Our school team needs a robot for this season's ring-and-goal game. We build one a year. It should collect foam rings from the floor with an intake arm and shoot them. It should also start with a pole goal already on board, drop it where we choose, and later pick up another goal that stands behind it. Rings are 127 mm across, 19 mm thick and weigh 30 g, and we may hold three. Goals weigh 0.5 kg and stand 305 mm high. They have a 203 mm base, a 26.7 mm pole and a 35 mm cap, 38 mm long, on top. The target's middle is 0.9 m up, and we shoot from about 3 m.

At the start everything except the loaded goal must fit inside a 457 mm cube. Keep the robot under 20 kg so two pupils can lift it. It should do 2 m/s on foam mats and move sideways as well as forwards. The goal grip must be out and ready within 2 seconds, and should forgive the driver 75 mm of sideways error. The rules allow eight motors and twelve servos. They fix the supply too: one 12 V pack, a 20 A fuse (240 W) and a main switch that cuts everything. We have two control hubs, each 143 x 103 x 30 mm, with four motor outputs and six servo ports. Our number has to be readable on both sides.

We're a small school workshop. There's no money or time for moulds or other dedicated tools, and pupils put it together in the evenings with hand tools. Things will break at events, so they need to get at the worn parts quickly.

The designer's answer:

**What the game asks of the machine**

Three jobs share a 457 mm cube: rings up from the floor, rings out to a target, and goals behind. Ignoring drag, a ring leaving at 10 m/s from about 0.33 m up needs some 20 degrees of elevation to pass 0.9 m at 3 m. The heaviest joint is the one that swings a goal. At a 0.39 m reach, 0.5 kg asks 1.9 N m. I allow about 5 N m more for an arm of roughly 1.85 kg, so the joint needs 7 N m.

Eight motors go quickly: four drive, two move rings, one shoots, one lifts. Anything else must use a servo or gravity.

**Wheels, and keeping motors out of the ring's way**

Two-sided tank drive would have to turn, drive and turn again to correct a sideways error. Four 98 mm mecanum wheels move straight across. At 435 rpm they give 0.098 x pi x 435 / 60 = 2.2 m/s. Rated torque gives 4 x 0.47 / 0.049 = 38 N of push.

A motor on each axle is the simplest drive, but the front pair would reach from 127 mm to about 19 mm from the centreline, across the ring's entrance. So the motors sit crosswise, 62.5 mm either side of the middle, and drive 1:1 through toothed belts. The belts run inside the rails, which are 25.4 x 76.2 mm box tube with 3 mm walls. The rail is frame, belt guard and bearing housing in one.

**A path that folds back over itself**

A straight ramp would mean shooting backwards. The launcher's deck is 262 mm long in a 448 mm body, which leaves 186 mm to climb about 330 mm. That is 60 degrees, and the driver would have to turn the robot round between collecting and aiming. I send the rings back and up in a C and drop them into a launcher that faces forwards.

Two elastic flat belts, 25 x 1.5 mm, hold the ring between them over nine rollers. The two motors turn 50-tooth gears on 24-tooth pinions: 223 x 50 / 24 = 465 rpm, or 0.7 m/s at the belt. A 27:30 gear pair drives the inner belt a tenth slower, so that the outer belt rolls on its back at the bends.

**An intake that falls open**

In use the intake wheels reach about 90 mm beyond the front wall, so the intake must fold. A powered hinge would need a ninth motor or one more strong servo, for a movement made once a match. Instead a hand lifts it before the match, a servo hook holds it, and it falls by its own weight. Each of its belts is driven from the shaft about which it swings, so its tension stays constant. A floating link lets the six soft wheels ride over a ring.

**Shooting**

A spring catapult must be cocked for every ring. A 100 mm flywheel directly on a 5,800 rpm motor is always ready. Its rim runs at 30 m/s, and a ring rolling between it and a fixed wall leaves at up to half that, 15 m/s. The gap squeezes the ring by 6.5 mm.

Three rings stack in a round magazine whose front window is 22 mm high, so only the lowest 19 mm ring passes. The launcher loads at 15 degrees, where rings lean back from the wheel. From there a 10 m/s shot peaks near 0.67 m, too low, so a linear servo tilts the whole launcher to as much as 23 degrees. It gives 34 N x 0.071 m = 2.4 N m at the lowest angle and 34 N x 0.066 m = 2.2 N m at the highest, enough for 2.5 kg with its centre up to 91 mm from the pin. The pusher servo gives 0.55 / 0.076 = 7 N against a stack that weighs under 1 N.

**Two ways to hold a goal**

A single V jaw 150 mm wide with 45 degree sides would be 75 mm deep, and the stowed arm already almost fills the cube's length. I use a wide vice: two U frames of 25.4 x 1.3 mm tube, one sliding in the other. Six shallow seats span 174 mm and are only about 8 mm deep. Two servos close it through racks, each with 1.65 / 0.015 = 110 N at stall. The bars are meant to close under the goal's cap, so that it cannot slip through. On a standing goal the slanting vice touches the cap first, while still 42 mm open, so this is to be tested. If the goal doesn't tip far enough to let the scalloped bar under its cap, that bar's upper edge must be cut back.

The loaded goal lies in a separate claw. Its servo axis is upright, so the goal's weight puts no torque on it.

The arm motor gives 4.2 N m, doubled by an 11:22 chain and less losses: about 7.9 N m. Stalled, it puts 27 N m on the shaft and 27 / 0.0223 = 1.2 kN on a chain that breaks at 3.5 kN. A slit 7075 aluminium hub clamps the hexagon shaft at each side, so printed plastic does not carry that torque alone.

**Making one, without moulds**

- Flat pieces are routed from sheet: polycarbonate for walls and conveyor plates, where a jam can be seen; slippery HDPE for the tray; aluminium for the arm's pivot plates.
- Frame members, shafts and tubes are sawn from stock sections, then drilled and tapped.
- Brackets, corners and levers are printed in PETG, with flat faces to lie on the bed.
- Rollers, magazine, sleeves and racks are sintered in PA12, which allows hollow shapes without supports.
- Small aluminium plates are laser-cut. The metal gears are hobbed with standard-module cutters.

Motors, servos, wheels, bearings, toothed belts, chain and electrics are bought.

**Power and leads**

Eight motors at 9 A stall could ask 72 A of a 20 A fuse. The controller therefore holds the total to 18 A and cuts the wheels back first. The switch sits recessed in the right side wall, 195 mm above the floor. In the rear wall it would lie behind the arm whenever that is swung out. Leads to the arm pass a free loop at the pivot, and those to the launcher have slack for its tilt.

**Building and mending it**

Each rail is finished on the bench and joined by the cross members. Conveyor and intake drop in as one unit on four long M5 bolts, with a screw into each of two rear stays. Launcher, arm, leads and walls follow. With the right side wall and its belt off, and the arm swung clear of the top ones, a roller comes out alone once its shaft is drawn. That wall carries the main switch, so the battery is unplugged first and the switch's two leads are pulled off. A worn flat belt is cut off, and a new one is welded in place. The battery lifts over the rear cross member and comes out under the rear wall.

**Check against the brief**

- Starting cube: met on paper, at 455.5 wide, about 455 long and 456.3 high. Height has only 0.7 mm to spare, so it must be measured before each event.
- Under 20 kg: met by estimate. The budget is 15 kg, though it may come out nearer 17. To be weighed.
- 2 m/s: 2.2 m/s at the motors' listed speed; to be tested on mats. Sideways travel: met.
- Three rings: met for room. Collecting and feeding are to be tested, because sticky rings may hang in the magazine's dish. The scoop clears the floor by only 2 mm and may catch on mat joints. If it does, its whole underside and the conveyor plates' lower edges, at 3 mm, must be raised. Nothing in the model stops a fourth ring: the driver must count, or a sensor must be added to halt the conveyor.
- 0.9 m target from 3 m: angle and wheel speed suffice on paper; to be tested.
- Grip out in 2 s: to be tested. It takes 212 / 129 = 1.6 s at the motor's listed speed, with the vice opening on the way, but load and acceleration will add to that.
- 75 mm sideways error: met, 87 mm each way. Fore and aft the vice forgives only an estimated 20 mm.
- Lifting 0.5 kg: to be tested. The joint gives 7.9 N m against 7 if the goal hangs straight down from the grip. Held stiffly, its centre swings out to about 0.49 m and asks 0.5 x 9.81 x 0.49 = 2.4 N m instead of 1.9, or some 7.5 in all. The margin is thin, and without power a raised arm sinks.
- Holding the arm up for repairs: missed. A pin must lock it and bear 32 N m, the stalled motor's 27 and the arm's own 5. At 40 mm from the shaft that is 32 / 0.04 = 800 N. Still to be worked out are a place that a hand can reach past the outer roots, and metal on the arm's side to take that force. Until then a second pupil holds the arm, with the battery unplugged.
- Loaded goal: carried and released, but it lands on its side behind the robot, and the claw must open before the arm swings. Its hold in a collision is to be tested.
- Motors, servos, hubs, supply and switch: met, with eight motors and six servos.
- Number on both sides: there is a plate for it on each side; the numerals are still to be applied.
- No dedicated tools: met. There are no moulds or dies, but the rails and arm tubes would want simple drilling jigs. Instead, the finished plates and printed pieces that screw onto them serve as drilling templates, with full-size paper prints for the other holes. The wheel bearings' seats are reamed after drilling, and all this takes longer.
- Hand tools and quick repair: partly met. Most joints are screws, but bearings are pressed in and a new flat belt needs a welding clamp. At the two mouth rollers quick repair is missed: the rails block their shafts, so the conveyor must be lifted out to change those. Bearings are drawn in with a long bolt and washers, and a welding clamp that also pulls the taut belt's ends together comes to events, with its heating blade. Whether it fits at the inner belt, under the launcher, is still to be tried. I know no cheap way round the rails: can you accept that lift at events?

**What comes next**

The model below has no lock for the arm yet.

1. Work out the arm's lock and draw it. This holds up release.
2. Get your answer on the mouth rollers. This does too, as a no would alter rails or shafts.
3. Print the drilling patterns and buy the workshop aids. Neither delays release.

design.py (build123d, millimetres) builds the pieces and their assembly, and ends with product, the parts list, where each made piece names the folder of its shop programs. Part 1 of 4:

FILE: design.py
"""Ring-shooting competition robot on four mecanum wheels, with a folding intake arm and two grips for pole goals.

The intake is at -y, the robot's left at +x. Upright plates are drawn in (y, z) and are as thick as their own z."""

import functools
import math
from collections import defaultdict

from build123d import *


LEFT, RIGHT = 1, -1
SIDES = {LEFT: "Left", RIGHT: "Right"}
X, Y, Z = Vector(1, 0, 0), Vector(0, 1, 0), Vector(0, 0, 1)
CUT = Mode.SUBTRACT


def polar(centre, radius, angle):
    return (centre[0] + radius * math.cos(math.radians(angle)), centre[1] + radius * math.sin(math.radians(angle)))


# ---- Screws
CLEAR = {3: 3.4, 4: 4.5, 5: 5.5, 2.9: 3.4, 3.5: 4}  # clearance holes
PILOT = {2.9: 2.3, 3.5: 2.8}  # pilot holes of thread-forming screws
CORE = {3: 2.5, 4: 3.3, 5: 4.2}  # tapping drills
BUTTON = {3: (5.7, 1.65, 2), 4: (7.6, 2.2, 2.5), 5: (9.5, 2.75, 3)}  # ISO 7380: head, its height, key
PAN = {2.9: (5.5, 2.4), 3.5: (6.6, 2.9)}  # ISO 7049: head, its height
NUT = {3: (5.5, 2.4, 4), 4: (7, 3.2, 5)}  # ISO 10511: across flats, hexagon's height, whole height
FLANGE, END_LENGTH = {4: 9.4, 5: 11.8}, 12  # ISO 7380-2; an M5 is at the end of every shaft
TAP_DEPTH, DRILL_DEPTH = 14, 18  # in the ends of shafts and ties
LEAD_IN = 0.5
SET_NUT, NUT_PLAY = 10, 0.2  # a set screw in a printed hub runs in a nut, whose outer face lies this far from the axis
RIVET_NUT_HOLE, RIVET_NUT_HEAD, RIVET_NUT_LIP, RIVET_NUT_L, RIVET_NUT_THREAD = 7, 10, 1, 12, 5.5  # M5, flat head

# ---- Shafts and bearings
HEX = 9.525  # 3/8 inch hexagon
HEX_BORE, HEX_PRINTED = 9.58, 9.8
SHAFT_TIP = 9  # of the lead-in
SHAFT_SHORT = 0.2  # at each end, so that the end screw clamps the stack
BEARING_D, BEARING_FLANGE, BEARING_BODY, BEARING_RACE = 28.575, 31.1, 6.35, 19  # FR8 with hexagon bore
AXLE_BEARING_D, AXLE_BEARING_FLANGE, AXLE_BEARING_BODY, AXLE_BEARING_RACE = 22.225, 24.6, 5.5, 15  # FR6 with hexagon bore
BEARING_LIP = 1.6
SEAT_D, METAL_SEAT_D, AXLE_SEAT_D = 28.48, 28.56, 22.21  # routed in plastics, reamed in metal; each bearing is also captive between its flange and the stack
STACK, HUB_D = 12.7, 16  # width of spacers, pulleys and intake wheels; the hub that touches an inner ring

# ---- Toothed belts, HTD 5M
PITCH, BELT_BACK, BELT_LAND, BELT_TOOTH = 5, 1.17, 0.57, 2
BELT_W = 9
PULLEY_RIM, PULLEY_FLANGE = 1.8, 1.2


def pitch_radius(teeth):
    return teeth * PITCH / (2 * math.pi)


def belt_centres(belt, small, large):
    """The distance between two pulleys, from the teeth of belt and pulleys."""
    b = belt * PITCH - math.pi * (pitch_radius(small) + pitch_radius(large))
    return (b + math.sqrt(b * b - 8 * (pitch_radius(large) - pitch_radius(small)) ** 2)) / 4


# ---- Roller chain 04C (number 25)
CHAIN_PITCH, CHAIN_ROLLER, CHAIN_INSIDE, CHAIN_W, CHAIN_H, SPROCKET_T = 6.35, 3.3, 3.1, 6.4, 6, 2.8


def sprocket_radius(teeth):
    return CHAIN_PITCH / 2 / math.sin(math.pi / teeth)


def chain_centres(links, small, large):
    free = links - (small + large) / 2
    return CHAIN_PITCH / 4 * (free + math.sqrt(free ** 2 - 2 * ((large - small) / math.pi) ** 2))


# ---- Gearmotors, 36 mm
MOTOR_D, GEARBOX_L, CAN_L, ENCODER_L, PLUG_L = 36, 30, 60, 14, 4
MOTOR_BOSS, MOTOR_BOSS_H, MOTOR_PCD, MOTOR_THREAD = 22, 2.5, 28, 7
MOTOR_SHAFT, MOTOR_FLAT, MOTOR_SHAFT_L, MOTOR_TIP = 8, 3, 24, 10  # the flat lies 3 from the axis, and the tip is tapped M4
MOTOR_SEAT, MOTOR_BORE = MOTOR_BOSS + 0.2, MOTOR_SHAFT + 0.02
MOTOR_L, MOTOR_SOCKET = GEARBOX_L + CAN_L + ENCODER_L + PLUG_L, 10  # the socket lies that far off the axis


def motor_holes(centre=(0, 0)):
    return [polar(centre, MOTOR_PCD / 2, 45 + 90 * k) for k in range(4)]


# ---- Standard servos; their zero is the output's axis, at the underside of the ears
SERVO_L, SERVO_W, SERVO_EARS, SERVO_EAR_T = 40.4, 20, 54.5, 2.5
SERVO_MID, SERVO_UP, SERVO_DOWN = -10.1, 10, 26.7
SERVO_HOLES = [(SERVO_MID + a * 24.75, b * 5) for a in (-1, 1) for b in (-1, 1)]
SERVO_WINDOW = (SERVO_L + 0.6, SERVO_W + 0.6)
HORN_D, HORN_T, HORN_TOP = 20, 4, 16.6
HORN_HOLES = [(7, 0), (-7, 0)]
LEVER_T = 6  # of whatever is screwed to a horn

# ---- Chassis
BODY_W, BODY_L = 450, 448
RAIL_W, RAIL_H, RAIL_WALL = 25.4, 76.2, 3
RAIL_IN, RAIL_Z = 130, 24
RAIL_X, RAIL_OUT, RAIL_TOP = RAIL_IN + RAIL_W / 2, RAIL_IN + RAIL_W, RAIL_Z + RAIL_H
SLOT, SLOT_CORE = 20, 4.2  # T-slot profile 20 x 20, slot 6
SLOT_SIDE = [(10, 10), (3, 10), (3, 8.2), (5.5, 8.2), (5.5, 6.6), (2.8, 3.9), (-2.8, 3.9), (-5.5, 6.6), (-5.5, 8.2), (-3, 8.2), (-3, 10)]
CROSS_MEMBERS = [(0, RAIL_Z + SLOT / 2), (205, RAIL_Z + SLOT / 2)]
SILL_STAYS, SILL_SCREW = [(y, RAIL_TOP - SLOT / 2) for y in (-95, 95)], 213
SLOT_NUT, SLOT_NUT_L = [(2.9, 9), (2.9, 8.2), (4.8, 8.2), (4.8, 6.6), (2.9, 4.6)], 10
TOWER_STAY = (190, 80)
ACCESS_D = 10.5  # for screws inside the rails
RAIL_PORTS = [(end * y, z) for end in (-1, 1) for y, z in ((24, 76), (124, 70))]  # lightening holes
PAN_T, PAN_MOUTH_X, PAN_MOUTH_Y = 3, 96, -100
PAN_WINDOW, PAN_WINDOW_Y = (236, 68), 48
PAN_SCREWS = (-190, -110, 110, 190)
SHEET_T = 3
FENDER_FRONT, FENDER_IN = -155, 104
FLOOR_Z = RAIL_TOP + SHEET_T  # the fenders' top, and the walls' lower edge
CAP_END, CAP_SCREWS, FENDER_SCREW = 60, (-205, -172, -140, -105, -10), 214
NUMBER_L, NUMBER_Z, NUMBER_T, NUMBER_R = 228, 32, 4, 8

# ---- Wheels and their drives
WHEEL_R, WHEEL_X, WHEEL_Y = 49, 200, 170
ROLLERS, ROLLER_R, ROLLER_L, ROLLER_PIN = 9, 9, 47, 3
STAR_X, STAR_T, STAR_ROOT, STAR_TIP = 21.4, 1.2, 33, 46
WHEEL_CORE, WHEEL_RECESS, WHEEL_FLOOR, WHEEL_BOLTS = 48, 30, 16, 39
DRIVE_TEETH, DRIVE_BELT = 18, 61
DRIVE_Y = WHEEL_Y - belt_centres(DRIVE_BELT, DRIVE_TEETH, DRIVE_TEETH)
DRIVE_PULLEY_W = RAIL_W - 2 * AXLE_BEARING_BODY
MOTOR_PLATE, BELT_TAKE_UP, PULLEY_PORT = (68, 44), 3, 36
MOTOR_PLATE_SCREWS = [(a * 26, b * 7) for a in (-1, 1) for b in (-1, 1)]

# ---- Clear walls
WALL_T = 3
WALL_X, WALL_Y = BODY_W / 2 - WALL_T, BODY_L / 2
REAR_Y = WALL_Y - 2  # the rear wall stands in by its screws' heads, for the starting size
SIDE_OUTLINE = [(-WALL_Y, FLOOR_Z, 2), (WALL_Y, FLOOR_Z, 2), (WALL_Y, 296, 10), (72, 445, 30), (-85, 445, 30), (-WALL_Y, 313, 10)]
HAND_L, HAND_H, HAND_Z = 186, 50, 145
FRONT_TOP, ARCH_W, ARCH_TOP, ARCH_R = 309, 306, 229, 45
REAR_TOP = 186
BLOCK_W, BLOCK_L, BLOCK_HOLE = 12, 24, 6
BLOCK_X = WALL_X - BLOCK_W / 2
SIDE_BLOCKS, FRONT_BLOCKS, REAR_BLOCK, REAR_FOOT = (-135, 0, 125), (125, 272), 165, 175
GUSSET_T, GUSSET_RIB = 4, 4
GUSSET_OUTLINE = [(30, 446, 2), (222, 263, 2), (206, 457, 12)]
GUSSET_SCREWS = [(125, 377), (165, 337), (205, 297)]
GUSSET_HOLES = [(195, 440), (196, 429)]

# ---- Conveyor: an inner and an outer flat belt that hold the ring between them
PLATE_T = 6
STACK_X = 6.5 * STACK  # inner face of the bearings in conveyor plates and intake links
PLATE_OUT = STACK_X + BEARING_BODY
PLATE_IN, BEARING_OUT = PLATE_OUT - PLATE_T, PLATE_OUT + BEARING_LIP
GEAR_OUT = BEARING_OUT + STACK
DRUM_D, DRUM_SEAT, DRUM_FLANGE, DRUM_WALL, DRUM_END = 28, 27, 33, 1.5, 10
CROWN, CROWN_W = 0.5, 8  # of the belt's seat
FLAT_W, FLAT_T, FLAT_STRETCH = 25, 1.5, 0.06  # stretched so, a belt pulls with about 70 N
GEAR_M, GEAR_TEETH, PINION_TEETH, GEAR_FACE = 1, 50, 24, 6
GEAR_HUB, GEAR_HUB_L, GEAR_HOLES = 26, 6.3, 18
REVERSE_M, REVERSE_PINION, REVERSE_TEETH, REVERSE_FACE = 2, 27, 30, 10  # the inner belt runs a tenth slower, so that the outer one rolls on its back at the bends
BACKLASH = 0.1  # of the module, on each gear
GEAR_CENTRES = GEAR_M * (GEAR_TEETH + PINION_TEETH) / 2
OUTER_MOUTH, OUTER_KNEE, OUTER_NECK, OUTER_TOP = (-158, 21), (136, 164), (128, 364), (-5, 421)
REVERSE_ANGLE = 147
INNER_MOUTH = (-168, 70)  # the belts pinch a ring's nose before the intake wheels leave its tail
INNER_KNEE = polar(OUTER_KNEE, REVERSE_M * (REVERSE_PINION + REVERSE_TEETH) / 2, REVERSE_ANGLE)
INNER_RETURN, INNER_NECK, INNER_TOP = (78, 231), (95, 324), (6, 370)  # the inner belt's runs lie more than half a ring's thickness apart
LOWER_MOTOR = polar(OUTER_KNEE, GEAR_CENTRES, 0)
IDLER = polar(LOWER_MOTOR, GEAR_CENTRES, 90)
UPPER_MOTOR = polar(IDLER, GEAR_CENTRES, 90)
CONVEYOR_ROLLERS = {"outer mouth": OUTER_MOUTH, "conveyor": OUTER_KNEE, "outer neck": OUTER_NECK, "outer top": OUTER_TOP, "inner mouth": INNER_MOUTH,
                    "inner knee": INNER_KNEE, "inner return": INNER_RETURN, "inner neck": INNER_NECK, "inner top": INNER_TOP}
CONVEYOR_OUTLINE = [(-186, 3, 12), (-131, 3, 19), (-85, 74, 20), (50, 74, 20), (110, 100, 30), (172, 66, 10), (202, 66, 8), (202, 258, 20), (150, 305, 30),
                    (148, 375, 18), (-25, 449, 19), (-25, 356, 6), (22, 345, 20), (55, 310, 20), (55, 186, 15), (-14, 191, 20), (-103, 230, 9), (-138, 180, 10),
                    (-146, 116, 8)]  # it closes through the bay for the cheek tie
CONVEYOR_WINDOWS = [[(-66, 137, 8), (-66, 196, 8), (22, 160, 8), (22, 137, 8)], [(76, 262, 8), (76, 296, 8), (124, 296, 8), (140, 262, 8)],
                    [(-45, 88, 8), (-45, 121, 8), (22, 121, 8), (22, 88, 8)], [(62, 96, 8), (62, 166, 8), (108, 150, 8), (108, 117, 8)],
                    [(114, 190, 8), (110, 246, 8), (148, 246, 8), (148, 190, 8)], [(-130, 92, 8), (-126, 146, 8), (-86, 146, 8), (-86, 100, 8)]]
OUTRIGGERS = [(y, FLOOR_Z + SHEET_T + SLOT / 2) for y in (-62, 41)]
OUTRIGGER_L = 62
IDLER_SLEEVE = (14, 12)
MOUTH_TIE = (-160, 105)
TIES = [MOUTH_TIE, (49, 399), (186, 118)]
OUTRIGGER_TOP = FLOOR_Z + SHEET_T + SLOT
BRACE_W, BRACE_WALL, BRACE_Z = 46, 2.4, OUTRIGGER_TOP + SHEET_T
BRACE_OUTLINE = [(31, BRACE_Z), (51, BRACE_Z), (51, 158, 16), (100, 164, 2), (100, 174, 2), (66, 174, 6), (58, 190, 4), (31, 190, 4)]
BRACE_SCREWS = [(41, 145), (45, 175)]

# ---- Intake: clear cheeks fold about the inner mouth roller, grey links float on the cheeks
LARGE_TEETH, SMALL_TEETH, CHEEK_BELT, LINK_BELT = 22, 14, 46, 40
CHEEK_L, CHEEK_ANGLE, CHEEK_SWING = belt_centres(CHEEK_BELT, SMALL_TEETH, LARGE_TEETH), 192, 89  # swung up, the intake lies within the starting size
LINK_L, LINK_ANGLE, LINK_SWING = belt_centres(LINK_BELT, SMALL_TEETH, LARGE_TEETH), 194, 90
LINK_DROP = 8  # from riding on a ring down to the stop: the wheels follow its tail in
HINGE = polar(INNER_MOUTH, CHEEK_L, CHEEK_ANGLE)
INTAKE = polar(HINGE, LINK_L, LINK_ANGLE)
CHEEK_OUT = GEAR_OUT + BEARING_BODY
CHEEK_OUTLINE = [(-262, 24, 18), (-143, 52, 19), (-140, 119, 19), (-217, 146, 8), (-280, 52, 20)]
LINK_R, LINK_EAR, LINK_EAR_R = 19.5, 24, 7
ROD_D, ROD_SEAT, CHEEK_TIE_D, STOP_PLAY = 8, 7.95, 10, 0.4
LINK_TIE_R, CHEEK_TIE_R, CHEEK_TIE_ANGLE = 24.5, 31, 201  # both ties are the stops too, on both sides
LINK_TIE, CHEEK_TIE = polar(HINGE, LINK_TIE_R, LINK_ANGLE), polar(INNER_MOUTH, CHEEK_TIE_R, CHEEK_TIE_ANGLE)
BAY_LIP = 9  # of the conveyor plates' ledges, beyond the cheek tie's axis
LATCH, LATCH_W, LATCH_SWING, LATCH_HOOK = (-112, 172), 7, 10, (-2, 7.5)  # a servo's hook holds the stowed hinge shaft and lets it fall
STOWED = Vector(polar(INNER_MOUTH, CHEEK_L, CHEEK_ANGLE - CHEEK_SWING)) - Vector(LATCH)
LATCH_R, LATCH_ANGLE = STOWED.length + HEX / math.sqrt(3) + STOP_PLAY / 2, math.degrees(math.atan2(STOWED.Y, STOWED.X))
INTAKE_WHEELS, INTAKE_D, INTAKE_RIM = 6, 50.8, 3
SCOOP_Z, SCOOP_TIP, SCOOP_CREST, SCOOP_REAR = 2, (-192, 2.6), (-176, 14), -175  # a clear lip lifts a ring's nose to the middle of the lowest roller
SCOOP_MOUTH, SCOOP_THROAT, SCOOP_WALL = (93, -224, 22), (66, -182, 44), 2  # x, y and height of the wings that centre it
SCOOP_SCREWS = [(-184, 16), (-184, 36)]

# ---- Launcher; its zero is the middle of the magazine's floor
LAUNCH_ANGLE, TILT_SWING = 15, 8  # it loads at its lowest, and reaches the high goal from 21 degrees
LAUNCHER = Pos(22, -45, 267) * Rot(-LAUNCH_ANGLE, 0, 0)
RING_D, RING_T = 127, 19
DECK_T, TRAY_T, TRAY_Z = 4, 3, 62
DECK_OUTLINE = [(127, -174, 3), (127, -30, 20), (70, 88, 20), (-112, 88, 10), (-168, -28, 30), (-242, -102, 8), (-242, -174, 3)]
TRAY_OUTLINE = [(127, -168, 4), (127, 38, 4), (-40, 38, 3), (-42, 80, 3), (-55, 93, 3), (-242, -100, 8), (-242, -172, 2), (-190, -192, 4), (-42, -192, 20), (40, -168, 20)]
MAGAZINE_R, MAGAZINE_WALL, LUG_H = 69, 2, 18
FUNNEL = [((1.5, 2), 68, 32), ((-7, -18), 88, 44), ((-9, -26), 96, TRAY_Z)]  # centre, radius and height: a throat that keeps the second ring off the flywheel, then a dish where rings fall
BELT_NOTCH, BELT_NOTCH_Z = FLAT_W + 11, 48  # in its rear wall, for the inner belt
MAGAZINE_WINDOWS = [(62, 149, 30), (200, 360, 22)]  # angles and height: for the pusher, so high that the ring on its back drops freely, and for the ring
LUG_D, LUGS = 10, [polar((0, 0), 76, a) for a in (12, 48, 162, 188)]
FLYWHEEL, FLYWHEEL_D, FLYWHEEL_W, FLYWHEEL_RIM, FLYWHEEL_Z = (-72, -92), 100, 25, 5, 3.5
FLY_HUB_D, FLY_HUB_H, FLY_HUB_L, FLY_SPIGOT, FLY_WEB = 34, 7, MOTOR_SHAFT_L - DECK_T - FLYWHEEL_Z, 16, 4
FLY_SCREWS = [polar((0, 0), 12.5, 45 + 90 * k) for k in range(4)]
SQUEEZE = 6.5  # of the ring between flywheel and guide
GUIDE_R, GUIDE_T, GUIDE_H, GUIDE_START, GUIDE_END, GUIDE_BLOCK = FLYWHEEL_D / 2 + RING_D - SQUEEZE, 8, 22, 31, -172, (-137, 24, 28)
GUIDE_SCREWS = [polar(FLYWHEEL, GUIDE_R + GUIDE_T / 2, a) for a in (27, 3)] + [(FLYWHEEL[0] + GUIDE_R + 10, -157)]
PUSHER, PUSHER_TIP, PUSHER_W, PUSHER_SWING = (-66, 70), (8, 86), 10, 55  # it parks outside the magazine's bore
PUSHER_SKIRT = (26, 8)  # from that far out it reaches so much lower, to meet the ring's whole edge
PEDESTAL_R, PEDESTAL_Z, PEDESTAL_FLOOR = MAGAZINE_R + MAGAZINE_WALL, -50, 2
BRIDGE_Y, BRIDGE_H, BRIDGE_WALL, BRIDGE_RIB, BRIDGE_PLAY = (-44, 48), 20, 3, 8, 0.3
TILT_PIN, PEDESTAL_SCREWS = (-34, -11), [(x, y) for x in (-35, 25) for y in (-15, 34)]  # the launcher's pivot, from the bridge's top
POST_W, POST_HOLES, POST_PITCH, FRONT_POST = 10, 5, 9, (-234, -108)
FENCE, FENCE_WALL, FENCE_L, FENCE_POSTS, FENCE_SCREWS = 15, 1.5, 190, (40, 102), (20, 170)
FENCES = [Pos(118, -162) * Rot(0, 0, 90), Pos(-183, -54) * Rot(0, 0, 46)]
KEY_HOLE = 7.5  # in a fence's underside, over a post's screw
STRUT_LOW, STRUT_L, STRUT_EYE, STRUT_GAP = (-165, 123), 148, 9, 9.6  # the linear servo: its lower pin, its length between pins, its eyes and their forks
STRUT_HIGH = (STRUT_LOW[0], STRUT_LOW[1] + STRUT_L)
STRUT_CASE, STRUT_TUBE, STRUT_SHUT, STRUT_STROKE, STRUT_ROD = (20, 18, 62), (14, 106), 118, 50, 96
FORK_T, FORK_SIDE, STRUT_HUB, STRUT_HUB_L, STRUT_SET = 6, 18, 17, 42, 16
STRUT_SCREWS = [(-39.5, -138), (-39.5, -100)]
CAMERA = Pos(59, -178, 42) * Rot(20, 0, 0)
CAMERA_W, CAMERA_H, BRACKET_T, BRACKET_FOOT = 38, 22, 4, 7
CAMERA_HOLES = [(-10, 5), (10, 5)]  # across and down its back
CAMERA_SCREWS = [(49, -147), (69, -147)]

# ---- Arm; its zero is the pivot, and it points along -y
PIVOT, ARM_DROOP, ARM_SWING = (198, 431), 2, 212  # swung out, the vice lies under a standing goal's cap
ARM = Pos(0, *PIVOT) * Rot(ARM_DROOP, 0, 0)
ARM_SMALL, ARM_LARGE, ARM_CHAIN, CHAIN_ANGLE = 11, 22, 42, 15  # stalled, the motor pulls 1.2 kN on a chain that breaks at 3.5
ARM_MOTOR = polar(PIVOT, chain_centres(ARM_CHAIN, ARM_SMALL, ARM_LARGE), 180 + CHAIN_ANGLE)
SPROCKET_HUBS, SPROCKET_SET = (15, 24), 7.5  # the hubs' diameters, and their set screws' distance from the teeth
PIVOT_GAP = 5
PIVOT_IN = PLATE_OUT + PIVOT_GAP
PIVOT_OUT = PIVOT_IN + PLATE_T
CHAIN_X = PIVOT_OUT + 6.5
PIVOT_OUTLINE = [(219, 453, 20), (100, 444, 10), (58, 414, 10), (41, 336, 9), (64, 334, 9), (114, 377, 15), (219, 410, 20)]
PIVOT_WINDOW = [(170, 442, 4), (134, 438, 4), (140, 404, 4), (171, 415, 4)]
PIVOT_SCREWS = [(65, 397), (53, 345), (103, 380)]
BUSH_D, BUSH_BORE, BUSH_EDGE = 14, 5.1, 0.3  # each screw is tightened on a shouldered bush, which is pressed into the conveyor plate
REST, REST_Y, REST_H, REST_SCREWS = (125, 58), (48, 70), 44, [(62, 376), (60, 360)]  # the stowed arm lies on a bracket of the left pivot plate
FOOT_D, FOOT_TIP, FOOT_H, FOOT_SEAT = 20, 17, 15, 4.2  # its rubber foot
PIVOT_HOLES = [(84, 421), (94, 429), (105, 435)]
HOME_D, HOME_X, HOME_MAGNET = 50, 112, 20  # disc with the magnet that marks the stowed arm
HOME_SET = 7  # its set screw
HOME_SWITCH, HOME_SCREWS = (10, 30, 9), [(177, 432 + s * 12) for s in (-1, 1)]
TUBE_D, TUBE_WALL, TUBE_SEAT, TUBE_SLIDE = 25.4, 1.3, 25.8, 25.9
BLOCK = 34  # width and height of the orange pieces
INNER_X = 143
OUTER_X = INNER_X + BLOCK
OUTER_Y, INNER_Y = -409, -359  # the crossbars
CORNER, CORNER_OUT, CORNER_IN, CORNER_EDGE, CORNER_GAP = 68, 24, 32, 2, 0.3
CORNER_BOLT, TUBE_END, TRAP_AF, TRAP_DEPTH = 36, 14, 5.9, 1.8
CORNER_HOLES = [(0, CORNER_BOLT), (-CORNER_BOLT, 0), (-2, 2), (-27, 27)]
SCALLOPS, SCALLOP_PITCH, SCALLOP_R, SCALLOP_FLOOR, SCALLOP_TIP = 6, 29.5, 15, 14.8, 23
SCALLOP_X = [(k - (SCALLOPS - 1) / 2) * SCALLOP_PITCH for k in range(SCALLOPS)]
SCALLOP_EDGE = 2.5  # chamfer that leads a goal's cap past the tips
OUTER_ROOT_L, INNER_ROOT_L, ROOT_BOLTS, SOCKET_END = 61, 56, (-50, -28), -9
ROOT_SEAMS, SEAM = (-16, -4), 0.6
BLADE, BLADE_H, BLADE_T, BLADE_PLAY = (-57, 14), 21, 8, 0.15  # the hub in each outer root clamps the shaft and reaches into the tube
BLADE_SLIT, BLADE_PILOT, BLADE_PINCH, BLADE_THREAD = 3.2, 9.4, 9.3, 9
SHAFT_END = 186  # of the pivot shaft
STRAP_Z, STRAP_END, STRAP_SCREWS = (-1, 17), 8, [(-38, 12), (0, 12)]
VICE_TRAVEL, VICE_GRIP = 60, 42  # open, it comes down slanting over a goal's cap; it first meets the goal this far open
INNER_TUBE_END = SOCKET_END - VICE_TRAVEL - 1
SLEEVE_FRONT, SLEEVE_TOP, SLEEVE_R, SLEEVE_HOLES = -157, 19, 7, (-138, -106, -74)
TONGUE_T, TONGUE_OUT, TONGUE_START, WEB_T = 8, 185, -68, 7
RACK_M, RACK_PINION, RACK_W, RACK_Z, RACK_Y, RACK_GAPS = 1.5, 20, 10, -19, (-207, -121), 15
RACK_EAR, RACK_EAR_L = 2.5, 7  # on both sides of its rear end; they stop the vice when shut
ANCHOR_W, ANCHOR_PLAY = 9, 0.5  # the blade in the inner tube that takes the rack's screws
RACK_SCREWS, RACK_SEAT = (RACK_Y[0] + 4, RACK_Y[1] - 4), RACK_Z + 3.5
VICE_SERVO = (-133, RACK_Z - RACK_M * RACK_PINION / 2)
PINION_WEB = 4  # the horn lies in the pinion
VICE_EARS = INNER_X - RACK_W / 2 + PINION_WEB + HORN_TOP
EYE_Y, EYE_W, EYE_H, EYE_WALL = (-66, -62), 8, 3, 2  # on each sleeve, for the servos' leads
POLE, POLE_D = (-203.5, -16), 26.7  # x and z of the carried goal
HOOD_OUT, HOOD_Y, HOOD_Z = -215, (-15, -7), (-7, 1)  # the right outer root reaches over the pole, so that it can't leave the gate sideways
HOOD_EDGE, HOOD_GAP, HOOD_PLAY = 3, 0.3, 0.7  # its chamfer, its gap to the strap, and its play over the pole
CLAW_SERVO, CLAW_SWING = (-172, -24, POLE[1] - POLE_D / 2 - LEVER_T - HORN_TOP), 80  # its axis is upright, so the goal's weight cannot turn it
CLAW_BAR, CLAW_TOP, CLAW_OUT, SADDLE_T = (-108, -88), 27, -208, 6
SADDLE_SCREWS = [(-198, 21), (-168, 21)]
JAW_L, JAW_W, CLAW_WEB = 36, 12, (-181, -160, -154)

# ---- Electrics
HUB, HUB_AT, HUB_PITCH = (103, 143, 30), (155.5, 135), (88, 128)  # REV hub
HUB_LEDGE, HUB_LID, HUB_EAR, HUB_WALL, HUB_BOARD = 14, (86, 92), 4, 2, 5
PLUGS = {"Motor": (13, 6), "Power": (10, 5.2), "Signal": (8, 4.4), "Servo": (2.6, 8)}
PLUG_OUT, PLUG_KEY, PLUG_TIGHT, SOCKET_WALL = 2, 1.2, 0.03, 0.8
HUB_SOCKETS = {**{f"motor {k}": (-27 + 18 * k, 58, "Motor") for k in range(4)}, "power in": (-30, -58, "Power"), "power out": (-16.5, -58, "Power"),
               "link": (-4, -58, "Signal"), "signal": (7, -58, "Signal"), **{f"servo {k}": (15.5 + 5.5 * k, -58, "Servo") for k in range(4)}}
HUB_HOLES = [(a * HUB_PITCH[0] / 2, b * HUB_PITCH[1] / 2) for a in (-1, 1) for b in (-1, 1)]
SOCKET_TOP = 17
MOTOR_LEAD, POWER_WIRE, POWER_LEAD, SIGNAL_LEAD = 4.5, 3.2, 5, 2.5  # diameters
BEND = 3  # a cable's bends, in diameters
CLIP, CLIP_T, CLIP_Y = (14, 12), 1, 128  # on each hub's lid, for the leads from the arm
BATTERY, BATTERY_Y = (113.5, 90.5, 23), 140  # ten sub-C cells in two rows; it comes out at the rear, under the wall
BATTERY_SOCKET = Pos(-42, -18, BATTERY[2] + PLUG_L) * Rot(0, 0, 90)
CRADLE_WALL, CRADLE_H, STRAP_W, STRAP_T = 3, 12, 20, 1.5
CRADLE_SCREWS = [(a * 63, BATTERY_Y + b * 35) for a in (-1, 1) for b in (-1, 1)]
FUSE, FUSE_AT, FUSE_EAR = (14, 30, 22), (-71, BATTERY_Y), 22
SWITCH, SWITCH_CUT, SWITCH_AT, SWITCH_DEPTH, SWITCH_TILT = (31, 25, 2.2), (28.7, 22), (135, 195), 17, 8  # in the right wall, out of the arm's way
TABS, TAB_W, TAB_L = (0, 10), 6.3, 9
BEZEL, BEZEL_WELL, BEZEL_DEPTH, BEZEL_SCREWS = (56, 36), (37, 30), 4, [(-23, 0), (23, 0)]  # keeps the rocker behind the wall's face

# ---- Game pieces
GOAL_D, GOAL_DOME, GOAL_PLATE, GOAL_RIM, GOAL_H = 203, 45, 55, 66, 305
GOAL_WEIGHT = 5  # newtons
GOAL_CAP_D, GOAL_CAP_L, GOAL_BOLTS, GOAL_GROOVES = 35, 38, 82, (51, 58)
CARRIED_GOAL_Y, FLOOR_GOAL_Y, RING_Y = 123, 486, -253
DROP_ANGLE, DROP = 44, 450  # the carried goal's way out, under the gusset and over the rear wall
GOAL_REACH = 35  # the vice takes the standing goal from this much further off


# ======== Features and outlines

def box(x, y, z, mode=Mode.ADD):
    """A block between two x, two y and two z."""
    with Locations((sum(x) / 2, sum(y) / 2, sum(z) / 2)):
        Box(abs(x[1] - x[0]), abs(y[1] - y[0]), abs(z[1] - z[0]), mode=mode)


def rod(d, start, way, length, mode=Mode.ADD):
    """A cylinder that runs from start along way."""
    with Locations(Plane(start, z_dir=way).location):
        Cylinder(d / 2, length, align=(Align.CENTER, Align.CENTER, Align.MIN), mode=mode)


def lead_in(d, mouth, way):
    """A chamfer at the mouth of a bore that runs along way."""
    with Locations(Plane(mouth, z_dir=way).location):
        Cone(d / 2 + LEAD_IN, d / 2 - LEAD_IN, 2 * LEAD_IN, align=(Align.CENTER, Align.CENTER, Align.MIN), mode=CUT)


def set_screw_way(z, sense):
    """For an M4 set screw along +y; its nut slides in from above (1) or below (-1)."""
    flats, thick, _ = NUT[4]
    rod(CLEAR[4], (0, 0, z), Y, BLOCK, CUT)
    box((-flats / 2 - NUT_PLAY, flats / 2 + NUT_PLAY), (SET_NUT - thick - NUT_PLAY, SET_NUT), (z - sense * flats / math.sqrt(3), z + sense * BLOCK), CUT)


def holes(d, centres):
    with Locations(*centres):
        Circle(d / 2, mode=CUT)


def hexagon(across_flats, mode=Mode.ADD):
    RegularPolygon(across_flats / 2, 6, major_radius=False, mode=mode)


def rounded(corners):
    """A face through corners (x, y) or (x, y, radius)."""
    points, ends, edges = [Vector(*c[:2]) for c in corners], [], []
    for k, (corner, point) in enumerate(zip(corners, points)):
        back, on = (points[k - 1] - point).normalized(), (points[(k + 1) % len(points)] - point).normalized()
        radius, half = corner[2] if len(corner) > 2 else 0, math.acos(back.dot(on)) / 2
        ends.append((point + back * radius / math.tan(half), point + on * radius / math.tan(half)))
        if radius:
            edges.append(Edge.make_three_point_arc(ends[k][0], point + (back + on).normalized() * radius * (1 / math.sin(half) - 1), ends[k][1]))
    edges += [Edge.make_line(ends[k - 1][1], ends[k][0]) for k in range(len(ends))]
    return upward(Face(Wire(edges)))


def upward(face):
    return face if face.normal_at().Z > 0 else -face


def window(centre, size, relief=3):
    """A routed opening for something square: each corner has a relief."""
    with Locations(centre):
        Rectangle(*size, mode=CUT)
        with GridLocations(size[0] - relief, size[1] - relief, 2, 2):
            Circle(0.75 * relief, mode=CUT)


def gear_outline(module, teeth):
    """Involute teeth of 20 degrees, the first on +x."""
    pitch, pressure = module * teeth / 2, math.radians(20)
    base, tip, root = pitch * math.cos(pressure), pitch + module, pitch - 1.25 * module
    involute = lambda a: math.tan(a) - a
    half = lambda r: math.degrees((math.pi / 2 - BACKLASH) / teeth + involute(pressure) - involute(math.acos(min(base / r, 1))))
    low, edges = max(base, root), []
    for k in range(teeth):
        at = lambda r, side, tooth=k: polar((0, 0), r, 360 * tooth / teeth + side * half(r))
        edges += [Edge.make_three_point_arc(at(low, side), at(pitch, side), at(tip, side)) for side in (-1, 1)]
        edges += [Edge.make_line(at(root, side), at(low, side)) for side in (-1, 1) if low > root]
        edges += [Edge.make_three_point_arc(at(tip, -1), at(tip, 0), at(tip, 1)), Edge.make_line(at(root, 1), at(root, -1, k + 1))]
    return upward(Face(Wire(edges)))


def belt_runs(wheels, out):
    """The straight runs of a belt, out from its inner face. A wheel is (centre, radius), counter-clockwise; a negative radius bends the belt backward."""
    runs = []
    for (a, ra), (b, rb) in zip(wheels, wheels[1:] + wheels[:1]):
        normal = math.degrees(math.atan2(b[1] - a[1], b[0] - a[0]) + math.asin((ra - rb) / math.dist(a, b))) - 90
        runs.append((polar(a, ra + out, normal), polar(b, rb + out, normal), normal))
    return runs


def belt_outline(wheels, out):
    runs, edges = belt_runs(wheels, out), []
    for k, ((centre, radius), (start, end, normal)) in enumerate(zip(wheels, runs)):
        before, sense = runs[k - 1], math.copysign(1, radius)
        middle = before[2] + sense * (sense * (normal - before[2]) % 360) / 2
        edges += [Edge.make_three_point_arc(before[1], polar(centre, radius + out, middle), start), Edge.make_line(start, end)]
    return upward(Face(Wire(edges)))


# ======== Standard parts

def make_button_screw(d, length, flange=0):
    head, high, key = BUTTON[d]
    with BuildPart() as screw:
        with BuildSketch(Plane.XZ):
            collar = [(flange / 2, 0), (flange / 2, 0.3 * high), (head / 2, 0.3 * high)] if flange else [(head / 2, 0), (head / 2, 0.15 * high)]
            Polygon((0, -length), (0.38 * d, -length), (d / 2, 0.12 * d - length), (d / 2, 0), *collar, (0.42 * head, 0.55 * high), (0.23 * head, high), (0, high), align=None)
        revolve(axis=Axis.Z)
        with BuildSketch(Plane.XY.offset(high)):
            hexagon(key)
        extrude(amount=-0.7 * high, mode=CUT)
    return screw.part


def make_tapping_screw(d, length):
    head, high = PAN[d]
    with BuildPart() as screw:
        with BuildSketch(Plane.XZ):
            Polygon((0, -length), (0.1 * d, -length), (d / 2, 0.8 * d - length), (d / 2, 0), (head / 2, 0), (head / 2, 0.55 * high), (0.33 * head, high), (0, high), align=None)
        revolve(axis=Axis.Z)
        with BuildSketch(Plane.XY.offset(high)):
            Rectangle(0.9 * d, 0.2 * d)
            Rectangle(0.2 * d, 0.9 * d)
        extrude(amount=-0.6 * high, mode=CUT)
    return screw.part


def make_set_screw(d, length):
    with BuildPart() as screw:
        rod(d, (0, 0, 0), -Z, length)
        chamfer(screw.edges().sort_by(Axis.Z)[0], 0.12 * d)
        with BuildSketch():
            hexagon(d / 2)
        extrude(amount=-0.4 * length, mode=CUT)
    return screw.part


def make_lock_nut(d):
    flats, body, high = NUT[d]
    with BuildPart() as nut:
        with BuildSketch():
            hexagon(flats)
        extrude(amount=body)
        rod(0.94 * flats, (0, 0, body), Z, high - body)
        rod(d, (0, 0, 0), Z, high, CUT)
    return nut.part


def make_nut(d):
    with BuildPart() as nut:
        with BuildSketch():
            hexagon(NUT[d][0])
            Circle(d / 2, mode=CUT)
        extrude(amount=NUT[d][1])
    return nut.part


def make_rivet_nut():
    """Its head seats at z = 0."""
    with BuildPart() as nut:
        rod(RIVET_NUT_HEAD, (0, 0, 0), Z, RIVET_NUT_LIP)
        rod(RIVET_NUT_HOLE, (0, 0, 0), -Z, RIVET_NUT_L)
        rod(5, (0, 0, 0), -Z, RIVET_NUT_L, CUT)
        rod(5.6, (0, 0, RIVET_NUT_LIP), -Z, RIVET_NUT_LIP + RIVET_NUT_L - RIVET_NUT_THREAD, CUT)
    return nut.part


def make_slot_nut():
    """M4, along x in the upper slot of a profile whose axis is the x axis."""
    with BuildPart() as nut:
        with BuildSketch(Plane.YZ):
            Polygon(*SLOT_NUT[::-1], *[(-y, z) for y, z in SLOT_NUT], align=None)
        extrude(amount=SLOT_NUT_L / 2, both=True)
        rod(4, (0, 0, 0), Z, SLOT, CUT)
    return nut.part


def make_rubber_foot():
    with BuildPart() as foot:
        with BuildSketch(Plane.XZ):
            Polygon((2.15, 0), (FOOT_D / 2, 0), (FOOT_TIP / 2, FOOT_H), (4.5, FOOT_H), (4.5, FOOT_SEAT), (2.15, FOOT_SEAT), align=None)
        revolve(axis=Axis.Z)
    return foot.part


def make_cable_clip():
    """Leads pass along y, and go in through the slit."""
    with BuildPart() as clip:
        box((-CLIP[0] / 2, CLIP[0] / 2), (-CLIP[1] / 2, CLIP[1] / 2), (0, CLIP_T))
        box((-EYE_W / 2 - CLIP_T, EYE_W / 2 + CLIP_T), (-CLIP[1] / 4, CLIP[1] / 4), (0, EYE_H + 2 * CLIP_T))
        box((-EYE_W / 2, EYE_W / 2), (-CLIP[1], CLIP[1]), (CLIP_T, CLIP_T + EYE_H), CUT)
        box((EYE_W / 2 - 1, EYE_W), (-CLIP[1], CLIP[1]), (CLIP_T, CLIP_T + 2), CUT)
    return clip.part


def keyed(kind, tight=0):
    """A plug's section, with one corner cut off so that it fits one way only."""
    x, y = ((size + tight) / 2 for size in PLUGS[kind])
    return rounded([(-x, -y), (x, -y), (x, y - PLUG_KEY), (x - PLUG_KEY, y), (-x, y)])


def socket_size(kind, play=0):
    return [size + 2 * (SOCKET_WALL + play) for size in PLUGS[kind]]


def make_plug(kind):
    """The socket's mouth is at z = 0."""
    with BuildPart() as plug:
        extrude(keyed(kind, PLUG_TIGHT), amount=-PLUG_L)
        with BuildSketch():
            Rectangle(*socket_size(kind))
        extrude(amount=PLUG_OUT)
    return plug.part


def make_sleeve(d, bore, length):
    with BuildPart() as sleeve:
        with BuildSketch():
            Circle(d / 2)
            Circle(bore / 2, mode=CUT)
        extrude(amount=length)
    return sleeve.part


def make_outer_ring(d, flange, body, race):
    """With its shields; the flange's underside is at z = 0."""
    with BuildPart() as ring:
        with BuildSketch(Plane.XZ):
            inside, rim = race / 2 + 0.03, d / 2 - 2
            Polygon((inside, 0.4 - body), (rim, 0.4 - body), (rim, -body), (d / 2 - 0.3, -body), (d / 2, 0.3 - body), (d / 2, 0), (flange / 2, 0), (flange / 2, BEARING_LIP),
                    (rim, BEARING_LIP), (rim, BEARING_LIP - 0.4), (inside, BEARING_LIP - 0.4), align=None)
        revolve(axis=Axis.Z)
    return ring.part


def make_inner_ring(body, race):
    with BuildPart() as ring:
        with BuildSketch(Plane.XY.offset(-body)):
            Circle(race / 2)
            hexagon(HEX_BORE, CUT)
        extrude(amount=body + BEARING_LIP)
    return ring.part


def shaft_bore(on_motor):
    with BuildSketch() as bore:
        if on_motor:
            Circle(MOTOR_BORE / 2)
            with Locations((0, MOTOR_FLAT + 0.02 + MOTOR_SHAFT / 2)):
                Rectangle(MOTOR_SHAFT, MOTOR_SHAFT, mode=CUT)
        else:
            hexagon(HEX_BORE)
    return bore.sketch


def make_pulley(teeth, width, on_motor=False, hub=0.6, flanges=(-Z, Z)):
    """HTD 5M pulley about its middle plane, with a hub on each side; its set screw points along -y. With one flange, it slides sideways into a taut belt."""
    outside = pitch_radius(teeth) - BELT_LAND
    with BuildPart() as pulley:
        with BuildSketch():
            Circle(outside)
            with PolarLocations(outside - 0.6, teeth, 90):
                Circle(1.6, mode=CUT)
        extrude(amount=width / 2, both=True)
        for way in flanges:
            rod(2 * (pitch_radius(teeth) + PULLEY_RIM), way * (width / 2 - PULLEY_FLANGE), way, PULLEY_FLANGE)
        Cylinder(HUB_D / 2 - 1, width + 2 * hub)
        extrude(shaft_bore(on_motor), amount=width, both=True, mode=CUT)
        rod(3, (0, 0, 0), Y, outside + 1, CUT)
    return pulley.part


def make_toothed_belt(belt, first, second, width):
    """The first pulley is at the origin, the second on +x."""
    wheels = [((0, 0), pitch_radius(first) - BELT_LAND), ((belt_centres(belt, first, second), 0), pitch_radius(second) - BELT_LAND)]
    with BuildPart() as band:
        with BuildSketch():
            add(belt_outline(wheels, BELT_LAND + BELT_BACK))
            add(belt_outline(wheels, 0), mode=CUT)
            for start, end, normal in belt_runs(wheels, 0):
                count = int(math.dist(start, end) / PITCH) - 3
                with Locations(Pos((Vector(start) + Vector(end)) / 2) * Rot(0, 0, normal + 90)), GridLocations(PITCH, 0, count, 1):
                    Polygon((-1.6, -0.2), (1.6, -0.2), (0.8, BELT_TOOTH), (-0.8, BELT_TOOTH), align=None)
        extrude(amount=width / 2, both=True)
    return band.part


def chain_pins():
    """The arm chain's pins, clockwise from the top of the small sprocket, which is at the origin; the large one is on +x."""
    small, large, far = sprocket_radius(ARM_SMALL), sprocket_radius(ARM_LARGE), (chain_centres(ARM_CHAIN, ARM_SMALL, ARM_LARGE), 0)
    slant = math.degrees(math.asin((large - small) / far[0]))
    wrap = ARM_LARGE * (0.5 + slant / 180)
    run = (ARM_CHAIN - wrap - ARM_SMALL * (0.5 - slant / 180)) / 2
    return [polar(polar((0, 0), small, 90 + slant), k * CHAIN_PITCH, slant) if k < run
            else polar(far, large, 90 + slant - (k - run) * 360 / ARM_LARGE) if k < run + wrap
            else polar(polar(far, large, -90 - slant), (k - run - wrap) * CHAIN_PITCH, 180 - slant) if k < 2 * run + wrap
            else polar((0, 0), small, 90 + slant + (ARM_CHAIN - k) * 360 / ARM_SMALL) for k in range(ARM_CHAIN)]


def make_arm_chain():
    pins = chain_pins()
    with BuildPart() as chain:
        with BuildSketch():
            with Locations(*pins):
                Circle(CHAIN_H / 2)
            for a, b in zip(pins, pins[1:] + pins[:1]):
                with Locations((Vector(a) + Vector(b)) / 2):
                    Rectangle(CHAIN_PITCH, 0.7 * CHAIN_H, rotation=math.degrees(math.atan2(b[1] - a[1], b[0] - a[0])))
        extrude(amount=CHAIN_W / 2, both=True)
        Box(BODY_L, BODY_L, CHAIN_INSIDE, mode=CUT)
        with Locations(*pins):
            Cylinder(CHAIN_ROLLER / 2, CHAIN_INSIDE)
    return chain.part


def make_sprocket(on_motor):
    """About its teeth, whose gaps lie where the chain's pins do; its set screw points along -y."""
    teeth, hub, end = (ARM_SMALL, SPROCKET_HUBS[0], PIVOT_IN + MOTOR_SHAFT_L) if on_motor else (ARM_LARGE, SPROCKET_HUBS[1], PIVOT_STACK[1])
    pin = Vector(chain_pins()[0]) if on_motor else Vector(max(chain_pins())) - Vector(chain_centres(ARM_CHAIN, ARM_SMALL, ARM_LARGE), 0)
    seat = CHAIN_ROLLER / 2 + 0.03
    with BuildPart() as sprocket:
        with BuildSketch():
            Circle(sprocket_radius(teeth) + 0.25 * CHAIN_PITCH)
            with PolarLocations(sprocket_radius(teeth), teeth, math.degrees(math.atan2(pin.Y, pin.X)) + CHAIN_ANGLE - (0 if on_motor else ARM_DROOP)):
                Circle(seat, mode=CUT)
                Polygon((-0.5 * seat, 0.85 * seat), (-0.5 * seat, -0.85 * seat), (seat, -1.7 * seat), (seat, 1.7 * seat), align=None, mode=CUT)
        extrude(amount=SPROCKET_T / 2, both=True)
        rod(hub, (0, 0, 0), Z, end - CHAIN_X)
        if not on_motor:
            rod(HUB_D - 2, (0, 0, 0), -Z, CHAIN_X - PIVOT_STACK[0])
        extrude(shaft_bore(on_motor), amount=BLOCK, both=True, mode=CUT)
        rod(4, (0, 0, SPROCKET_SET), Y, hub, CUT)
    return sprocket.part


def make_flat_belt(wheels):
    with BuildPart() as band:
        with BuildSketch():
            add(belt_outline(wheels, FLAT_T))
            add(belt_outline(wheels, 0), mode=CUT)
        extrude(amount=FLAT_W / 2, both=True)
    return band.part


INNER_BELT = [(centre, DRUM_SEAT / 2) for centre in (INNER_MOUTH, INNER_KNEE, INNER_NECK, INNER_TOP)] + [(INNER_RETURN, -DRUM_SEAT / 2 - FLAT_T)]
OUTER_BELT = ([(centre, DRUM_SEAT / 2) for centre in (OUTER_MOUTH, OUTER_KNEE, OUTER_NECK, OUTER_TOP)]
              + [(centre, -DRUM_SEAT / 2 - 2 * FLAT_T - 0.1) for centre in (INNER_NECK, INNER_KNEE)])


def make_inner_belt():
    return make_flat_belt(INNER_BELT)


def make_outer_belt():
    """Its carrying run lies on the inner belt, and a ring stretches it away."""
    return make_flat_belt(OUTER_BELT)


# ======== Motors and servos

@functools.cache
def make_gearbox():
    with BuildPart() as gearbox:
        rod(MOTOR_D, (0, 0, 0), -Z, GEARBOX_L)
        chamfer(gearbox.edges().filter_by(GeomType.CIRCLE), 0.5)
        rod(MOTOR_BOSS, (0, 0, 0), Z, MOTOR_BOSS_H)
        for centre in motor_holes():
            rod(3, centre, -Z, MOTOR_THREAD + 1, CUT)
        rod(MOTOR_SHAFT + 0.06, (0, 0, MOTOR_BOSS_H), -Z, MOTOR_BOSS_H + 12, CUT)
    return gearbox.part


@functools.cache
def make_motor_can():
    with BuildPart() as can:
        rod(MOTOR_D - 1, (0, 0, -GEARBOX_L), -Z, CAN_L)
        rod(MOTOR_D, (0, 0, -GEARBOX_L - 2), -Z, 0.7 * CAN_L)  # flux ring
    return can.part


TAIL = Pos(0, -MOTOR_SOCKET, -MOTOR_L) * Rot(180, 0, 0)


@functools.cache
def make_encoder():
    with BuildPart() as cap:
        rod(MOTOR_D - 1, (0, 0, -GEARBOX_L - CAN_L), -Z, ENCODER_L)
        fillet(cap.edges().sort_by(Axis.Z)[0], 1.5)
        with BuildSketch(Plane(TAIL)):
            Rectangle(*socket_size("Motor"))
            add(keyed("Motor"), mode=CUT)
        extrude(amount=-PLUG_L)
    return cap.part


@functools.cache
def make_motor_shaft():
    with BuildPart() as shaft:
        rod(MOTOR_SHAFT, (0, 0, -12), Z, MOTOR_SHAFT_L + 12)
        chamfer(shaft.edges().sort_by(Axis.Z)[-1], LEAD_IN)
        box((-MOTOR_SHAFT, MOTOR_SHAFT), (MOTOR_FLAT, MOTOR_SHAFT), (MOTOR_BOSS_H + 1, MOTOR_SHAFT_L), CUT)
        rod(4, (0, 0, MOTOR_SHAFT_L), -Z, MOTOR_TIP, CUT)
    return shaft.part


def make_servo():
    with BuildPart() as case:
        with BuildSketch(Plane.XY.offset(-SERVO_DOWN)), Locations((SERVO_MID, 0)):
            RectangleRounded(SERVO_L, SERVO_W, 1)
        extrude(amount=SERVO_DOWN + SERVO_UP)
        with BuildSketch():
            with Locations((SERVO_MID, 0)):
                RectangleRounded(SERVO_EARS, SERVO_W, 1.6)
            holes(4, SERVO_HOLES)
        extrude(amount=SERVO_EAR_T)
        rod(13, (0, 0, SERVO_UP), Z, 1.6)
        rod(6, (0, 0, SERVO_UP - 3), Z, 5, CUT)
    return case.part


def make_servo_output():
    """The 25-tooth spline with its round aluminium horn."""
    with BuildPart() as output:
        with BuildSketch(Plane.XY.offset(HORN_TOP)):
            Circle(HORN_D / 2)
            holes(3, HORN_HOLES)
        extrude(amount=-HORN_T)
        rod(5.9, (0, 0, SERVO_UP - 3), Z, HORN_TOP - SERVO_UP)
    return output.part


def make_tilt_servo():
    """The linear servo's case, about its lower pin; the rod runs along z."""
    (wide, deep, high), (tube, top), low = STRUT_CASE, STRUT_TUBE, STRUT_SHUT - STRUT_ROD
    with BuildPart() as case:
        with BuildSketch(Plane.YZ), Locations((0, STRUT_EYE / 2)):
            SlotCenterToCenter(STRUT_EYE, STRUT_EYE, rotation=90)
        extrude(amount=STRUT_EYE / 2, both=True)
        for size, start, end in (((wide, deep), STRUT_EYE, high), ((tube, tube), high, top)):
            with BuildSketch(Plane.XY.offset(start)):
                RectangleRounded(*size, 2.5)
            extrude(amount=end - start)
        rod(STRUT_EYE + 0.1, (0, 0, low), Z, top, CUT)
        rod(STRUT_EYE + 2.1, (0, 0, low), Z, STRUT_STROKE + 4, CUT)
        rod(4.2, (-wide, 0, 0), X, 2 * wide, CUT)
    return case.part


def make_tilt_servo_rod():
    """About its pin, with the nut that the screw drives."""
    with BuildPart() as ram:
        rod(STRUT_EYE, (0, 0, -STRUT_ROD), Z, STRUT_ROD + STRUT_EYE / 2)
        chamfer(ram.edges().sort_by(Axis.Z)[-1], 1)
        rod(STRUT_EYE + 2, (0, 0, -STRUT_ROD), Z, 4)
        rod(4.2, (-STRUT_EYE, 0, 0), X, 2 * STRUT_EYE, CUT)
    return ram.part

# ======== Chassis

def rail_holes(side):
    """Kind, diameter, mouth, direction and depth of each hole in a rail."""
    out, one_wall = X * side, RAIL_WALL + 2
    mouth = lambda way, y, z: Vector(0, y, z - RAIL_Z) - way * RAIL_W / 2
    found = [("plain", PULLEY_PORT, mouth(out, *c), out, RAIL_W) for c in RAIL_PORTS + [(end * DRIVE_Y, WHEEL_R) for end in (-1, 1)]]
    found += [("reamed", AXLE_SEAT_D, mouth(out, end * WHEEL_Y, WHEEL_R), out, RAIL_W + 2) for end in (-1, 1)]
    found += [("tapped", 3, mouth(out, end * DRIVE_Y + y, WHEEL_R + z), out, one_wall) for end in (-1, 1) for y, z in MOTOR_PLATE_SCREWS]
    for centres, way in (([*CROSS_MEMBERS, TOWER_STAY], out), (SILL_STAYS, -out)):
        found += [("plain", d, mouth(w, *c), w, one_wall) for d, w in ((CLEAR[5], way), (ACCESS_D, -way)) for c in centres]
    found += [("tapped", 3, (0, y, 0), Z, one_wall) for y in PAN_SCREWS]
    found += [("tapped", 3, (0, y, RAIL_H), -Z, one_wall) for y in (*CAP_SCREWS, FENDER_SCREW)]
    return found + [("plain", RIVET_NUT_HOLE, (0, y, RAIL_H), -Z, one_wall) for y, _ in OUTRIGGERS]


def make_rail(side):
    """About the middle of its underside."""
    with BuildPart() as rail:
        with BuildSketch(Plane.XZ), Locations((0, RAIL_H / 2)):
            Rectangle(RAIL_W, RAIL_H)
            Rectangle(RAIL_W - 2 * RAIL_WALL, RAIL_H - 2 * RAIL_WALL, mode=CUT)
        extrude(amount=BODY_L / 2, both=True)
        for _, d, mouth, way, depth in rail_holes(side):
            rod(d, mouth, way, depth, CUT)
    return rail.part


SLOT_OUTLINE = [(x * c - y * s, x * s + y * c) for c, s in ((1, 0), (0, 1), (-1, 0), (0, -1)) for x, y in SLOT_SIDE]


def make_slot_bar(length, cross_hole=None):
    """T-slot profile along z with M5 in each end, or in the first end and a hole across."""
    with BuildPart() as bar:
        with BuildSketch():
            Polygon(*SLOT_OUTLINE, align=None)
            Circle(SLOT_CORE / 2, mode=CUT)
        extrude(amount=length)
        rod(5, (0, 0, 0), Z, TAP_DEPTH, CUT)
        if cross_hole:
            rod(CLEAR[5], (0, SLOT / 2, cross_hole), -Y, SLOT, CUT)
        else:
            rod(5, (0, 0, length), -Z, TAP_DEPTH, CUT)
    return bar.part


def make_cross_member():
    return make_slot_bar(2 * RAIL_IN)


def make_sill_stay():
    return make_slot_bar(BODY_W / 2 - NUMBER_T - RAIL_OUT)


def make_tower_stay():
    return make_slot_bar(RAIL_IN - PLATE_OUT)


def make_outrigger():
    return make_slot_bar(OUTRIGGER_L, RAIL_X - PLATE_OUT)


def make_outrigger_cap():
    """It carries the bolt's head across the profile's slot."""
    with BuildPart() as cap:
        with BuildSketch():
            with Locations((OUTRIGGER_L / 2, 0)):
                RectangleRounded(OUTRIGGER_L, SLOT, 2)
            holes(CLEAR[5], [(RAIL_X - PLATE_OUT, 0)])
        extrude(amount=SHEET_T)
    return cap.part


def make_motor_plate():
    """Its slots tighten the belt."""
    with BuildPart() as plate:
        with BuildSketch():
            RectangleRounded(*MOTOR_PLATE, 5)
            holes(MOTOR_SEAT, [(0, 0)])
            with Locations(*MOTOR_PLATE_SCREWS):
                SlotCenterToCenter(BELT_TAKE_UP, CLEAR[3], mode=CUT)
            holes(3.2, motor_holes())
        extrude(amount=SHEET_T)
    return plate.part


def make_belly_pan():
    half = [(PAN_MOUTH_X, PAN_MOUTH_Y, 10), (PAN_MOUTH_X, -WALL_Y, 3), (RAIL_OUT, -WALL_Y, 2), (RAIL_OUT, WALL_Y, 2)]
    with BuildPart() as pan:
        with BuildSketch():
            add(rounded(half + [(-x, y, r) for x, y, r in half[::-1]]))
            holes(CLEAR[3], [(side * RAIL_X, y) for side in SIDES for y in PAN_SCREWS])
            with GridLocations(0, 2 * PAN_WINDOW_Y, 1, 2):
                RectangleRounded(*PAN_WINDOW, 10, mode=CUT)
            holes(CLEAR[3.5], CRADLE_SCREWS)
            holes(CLEAR[3], [(FUSE_AT[0], FUSE_AT[1] + end * FUSE_EAR) for end in (-1, 1)])
            with Locations((0, BATTERY_Y)), GridLocations(0, BATTERY[1] + STRAP_T, 1, 2):
                SlotCenterToCenter(STRAP_W, 5, mode=CUT)  # for the battery strap
        extrude(amount=PAN_T)
    return pan.part


# Wall blocks of the left side: centre, long axis, and the two faces that take a screw
WALL_BLOCKS = ([(Vector(BLOCK_X, y, FLOOR_Z + BLOCK_W / 2), Y, X, -Z) for y in SIDE_BLOCKS]
               + [(Vector(REAR_FOOT, REAR_Y - WALL_T - BLOCK_W / 2, FLOOR_Z + BLOCK_W / 2), X, Y, -Z)]
               + [(Vector(BLOCK_X, WALL_T + BLOCK_W / 2 - WALL_Y, z), Z, X, -Y) for z in FRONT_BLOCKS]
               + [(Vector(BLOCK_X, REAR_Y - WALL_T - BLOCK_W / 2, REAR_BLOCK), Z, X, Y)])


def block_holes(face):
    """Where the left side's wall blocks have a thread that looks along face."""
    return [centre + long * BLOCK_HOLE * end + face * BLOCK_W / 2 for centre, long, *faces in WALL_BLOCKS for end, f in zip((1, -1), faces) if f == face]


def make_wall_block():
    with BuildPart() as block:
        Box(BLOCK_W, BLOCK_W, BLOCK_L)
        rod(4, (-BLOCK_W / 2, 0, BLOCK_HOLE), X, BLOCK_W, CUT)
        rod(4, (0, -BLOCK_W / 2, -BLOCK_HOLE), Y, BLOCK_W, CUT)
    return block.part


def make_fender():
    """It covers the rail and the rear wheel, and carries a hub; the right one is turned over."""
    with BuildPart() as fender:
        with BuildSketch():
            add(rounded([(RAIL_IN, -WALL_Y, 2), (RAIL_OUT, -WALL_Y, 2), (RAIL_OUT, FENDER_FRONT, 4), (BODY_W / 2, FENDER_FRONT, 4), (BODY_W / 2, WALL_Y, 2),
                         (FENDER_IN, WALL_Y, 4), (FENDER_IN, CAP_END, 4), (RAIL_IN, CAP_END, 4)]))
            holes(CLEAR[4], [(SILL_SCREW, y) for y, _ in SILL_STAYS] + [(p.X, p.Y) for p in block_holes(-Z)])
            holes(RIVET_NUT_HEAD + 0.6, [(RAIL_X, y) for y, _ in OUTRIGGERS])
            holes(CLEAR[3], [(RAIL_X, y) for y in (*CAP_SCREWS, FENDER_SCREW)] + [(HUB_AT[0] + x, HUB_AT[1] + y) for x, y in HUB_HOLES])
        extrude(amount=SHEET_T)
    return fender.part


def make_rail_cap():
    with BuildPart() as cap:
        with BuildSketch():
            with Locations((0, (CAP_END + WALL_T - WALL_Y) / 2)):
                RectangleRounded(RAIL_W, CAP_END + WALL_Y - WALL_T, 2)
            holes(CLEAR[3], [(0, y) for y in CAP_SCREWS])
            holes(CLEAR[5], [(0, y) for y, _ in OUTRIGGERS])
        extrude(amount=SHEET_T)
    return cap.part


def make_number_plate():
    with BuildPart() as plate:
        with BuildSketch():
            add(rounded([(-NUMBER_L / 2, NUMBER_Z, NUMBER_R), (NUMBER_L / 2, NUMBER_Z, NUMBER_R), (NUMBER_L / 2, RAIL_TOP, 2), (-NUMBER_L / 2, RAIL_TOP, 2)]))
            holes(CLEAR[5], SILL_STAYS)
        extrude(amount=NUMBER_T)
    return plate.part


# ======== Shafts and ties

def make_shaft(length):
    """3/8 inch hexagon along z about its middle, with a lead-in and M5 at each end."""
    half, tip = length / 2 - SHAFT_SHORT, SHAFT_TIP / 2
    with BuildPart() as shaft:
        with BuildSketch():
            hexagon(HEX)
        extrude(amount=half, both=True)
        with BuildSketch(Plane.XZ):
            Polygon((0, -half), (tip, -half), (tip + 2, 2 - half), (tip + 2, half - 2), (tip, half), (0, half), align=None)
        revolve(axis=Axis.Z, mode=Mode.INTERSECT)
        for way in (Z, -Z):
            rod(5, way * half, -way, TAP_DEPTH, CUT)
            rod(CORE[5], way * half, -way, DRILL_DEPTH, CUT)
    return shaft.part


AXLE_X = (RAIL_IN - BEARING_LIP, WHEEL_X + WHEEL_FLOOR)
SHAFTS = {"Axle": AXLE_X[1] - AXLE_X[0], "Roller shaft": 2 * BEARING_OUT, "Gear shaft": BEARING_OUT + GEAR_OUT, "Drive shaft": 2 * GEAR_OUT,
          "Hinge shaft": 2 * (CHEEK_OUT + BEARING_LIP), "Pivot shaft": 2 * SHAFT_END}


def make_axle():
    return make_shaft(SHAFTS["Axle"])


def make_roller_shaft():
    return make_shaft(SHAFTS["Roller shaft"])


def make_gear_shaft():
    return make_shaft(SHAFTS["Gear shaft"])


def make_drive_shaft():
    return make_shaft(SHAFTS["Drive shaft"])


def make_hinge_shaft():
    return make_shaft(SHAFTS["Hinge shaft"])


def make_pivot_shaft():
    return make_shaft(SHAFTS["Pivot shaft"])


def make_tie(half, d=None, thread=4):
    """Round or hexagonal, along z about its middle, with a thread in each end."""
    with BuildPart() as tie:
        with BuildSketch():
            Circle(d / 2) if d else hexagon(HEX)
        extrude(amount=half, both=True)
        if d:
            chamfer(tie.edges().filter_by(GeomType.CIRCLE), LEAD_IN)
        for way in (Z, -Z):
            rod(thread, way * half, -way, TAP_DEPTH, CUT)
            rod(CORE[thread], way * half, -way, DRILL_DEPTH, CUT)
    return tie.part


def make_conveyor_tie():
    return make_tie(PLATE_IN)


def make_link_tie():
    """It is pressed through both links and runs in both cheeks' slots."""
    return make_tie(CHEEK_OUT + STOP_PLAY, ROD_D, 5)
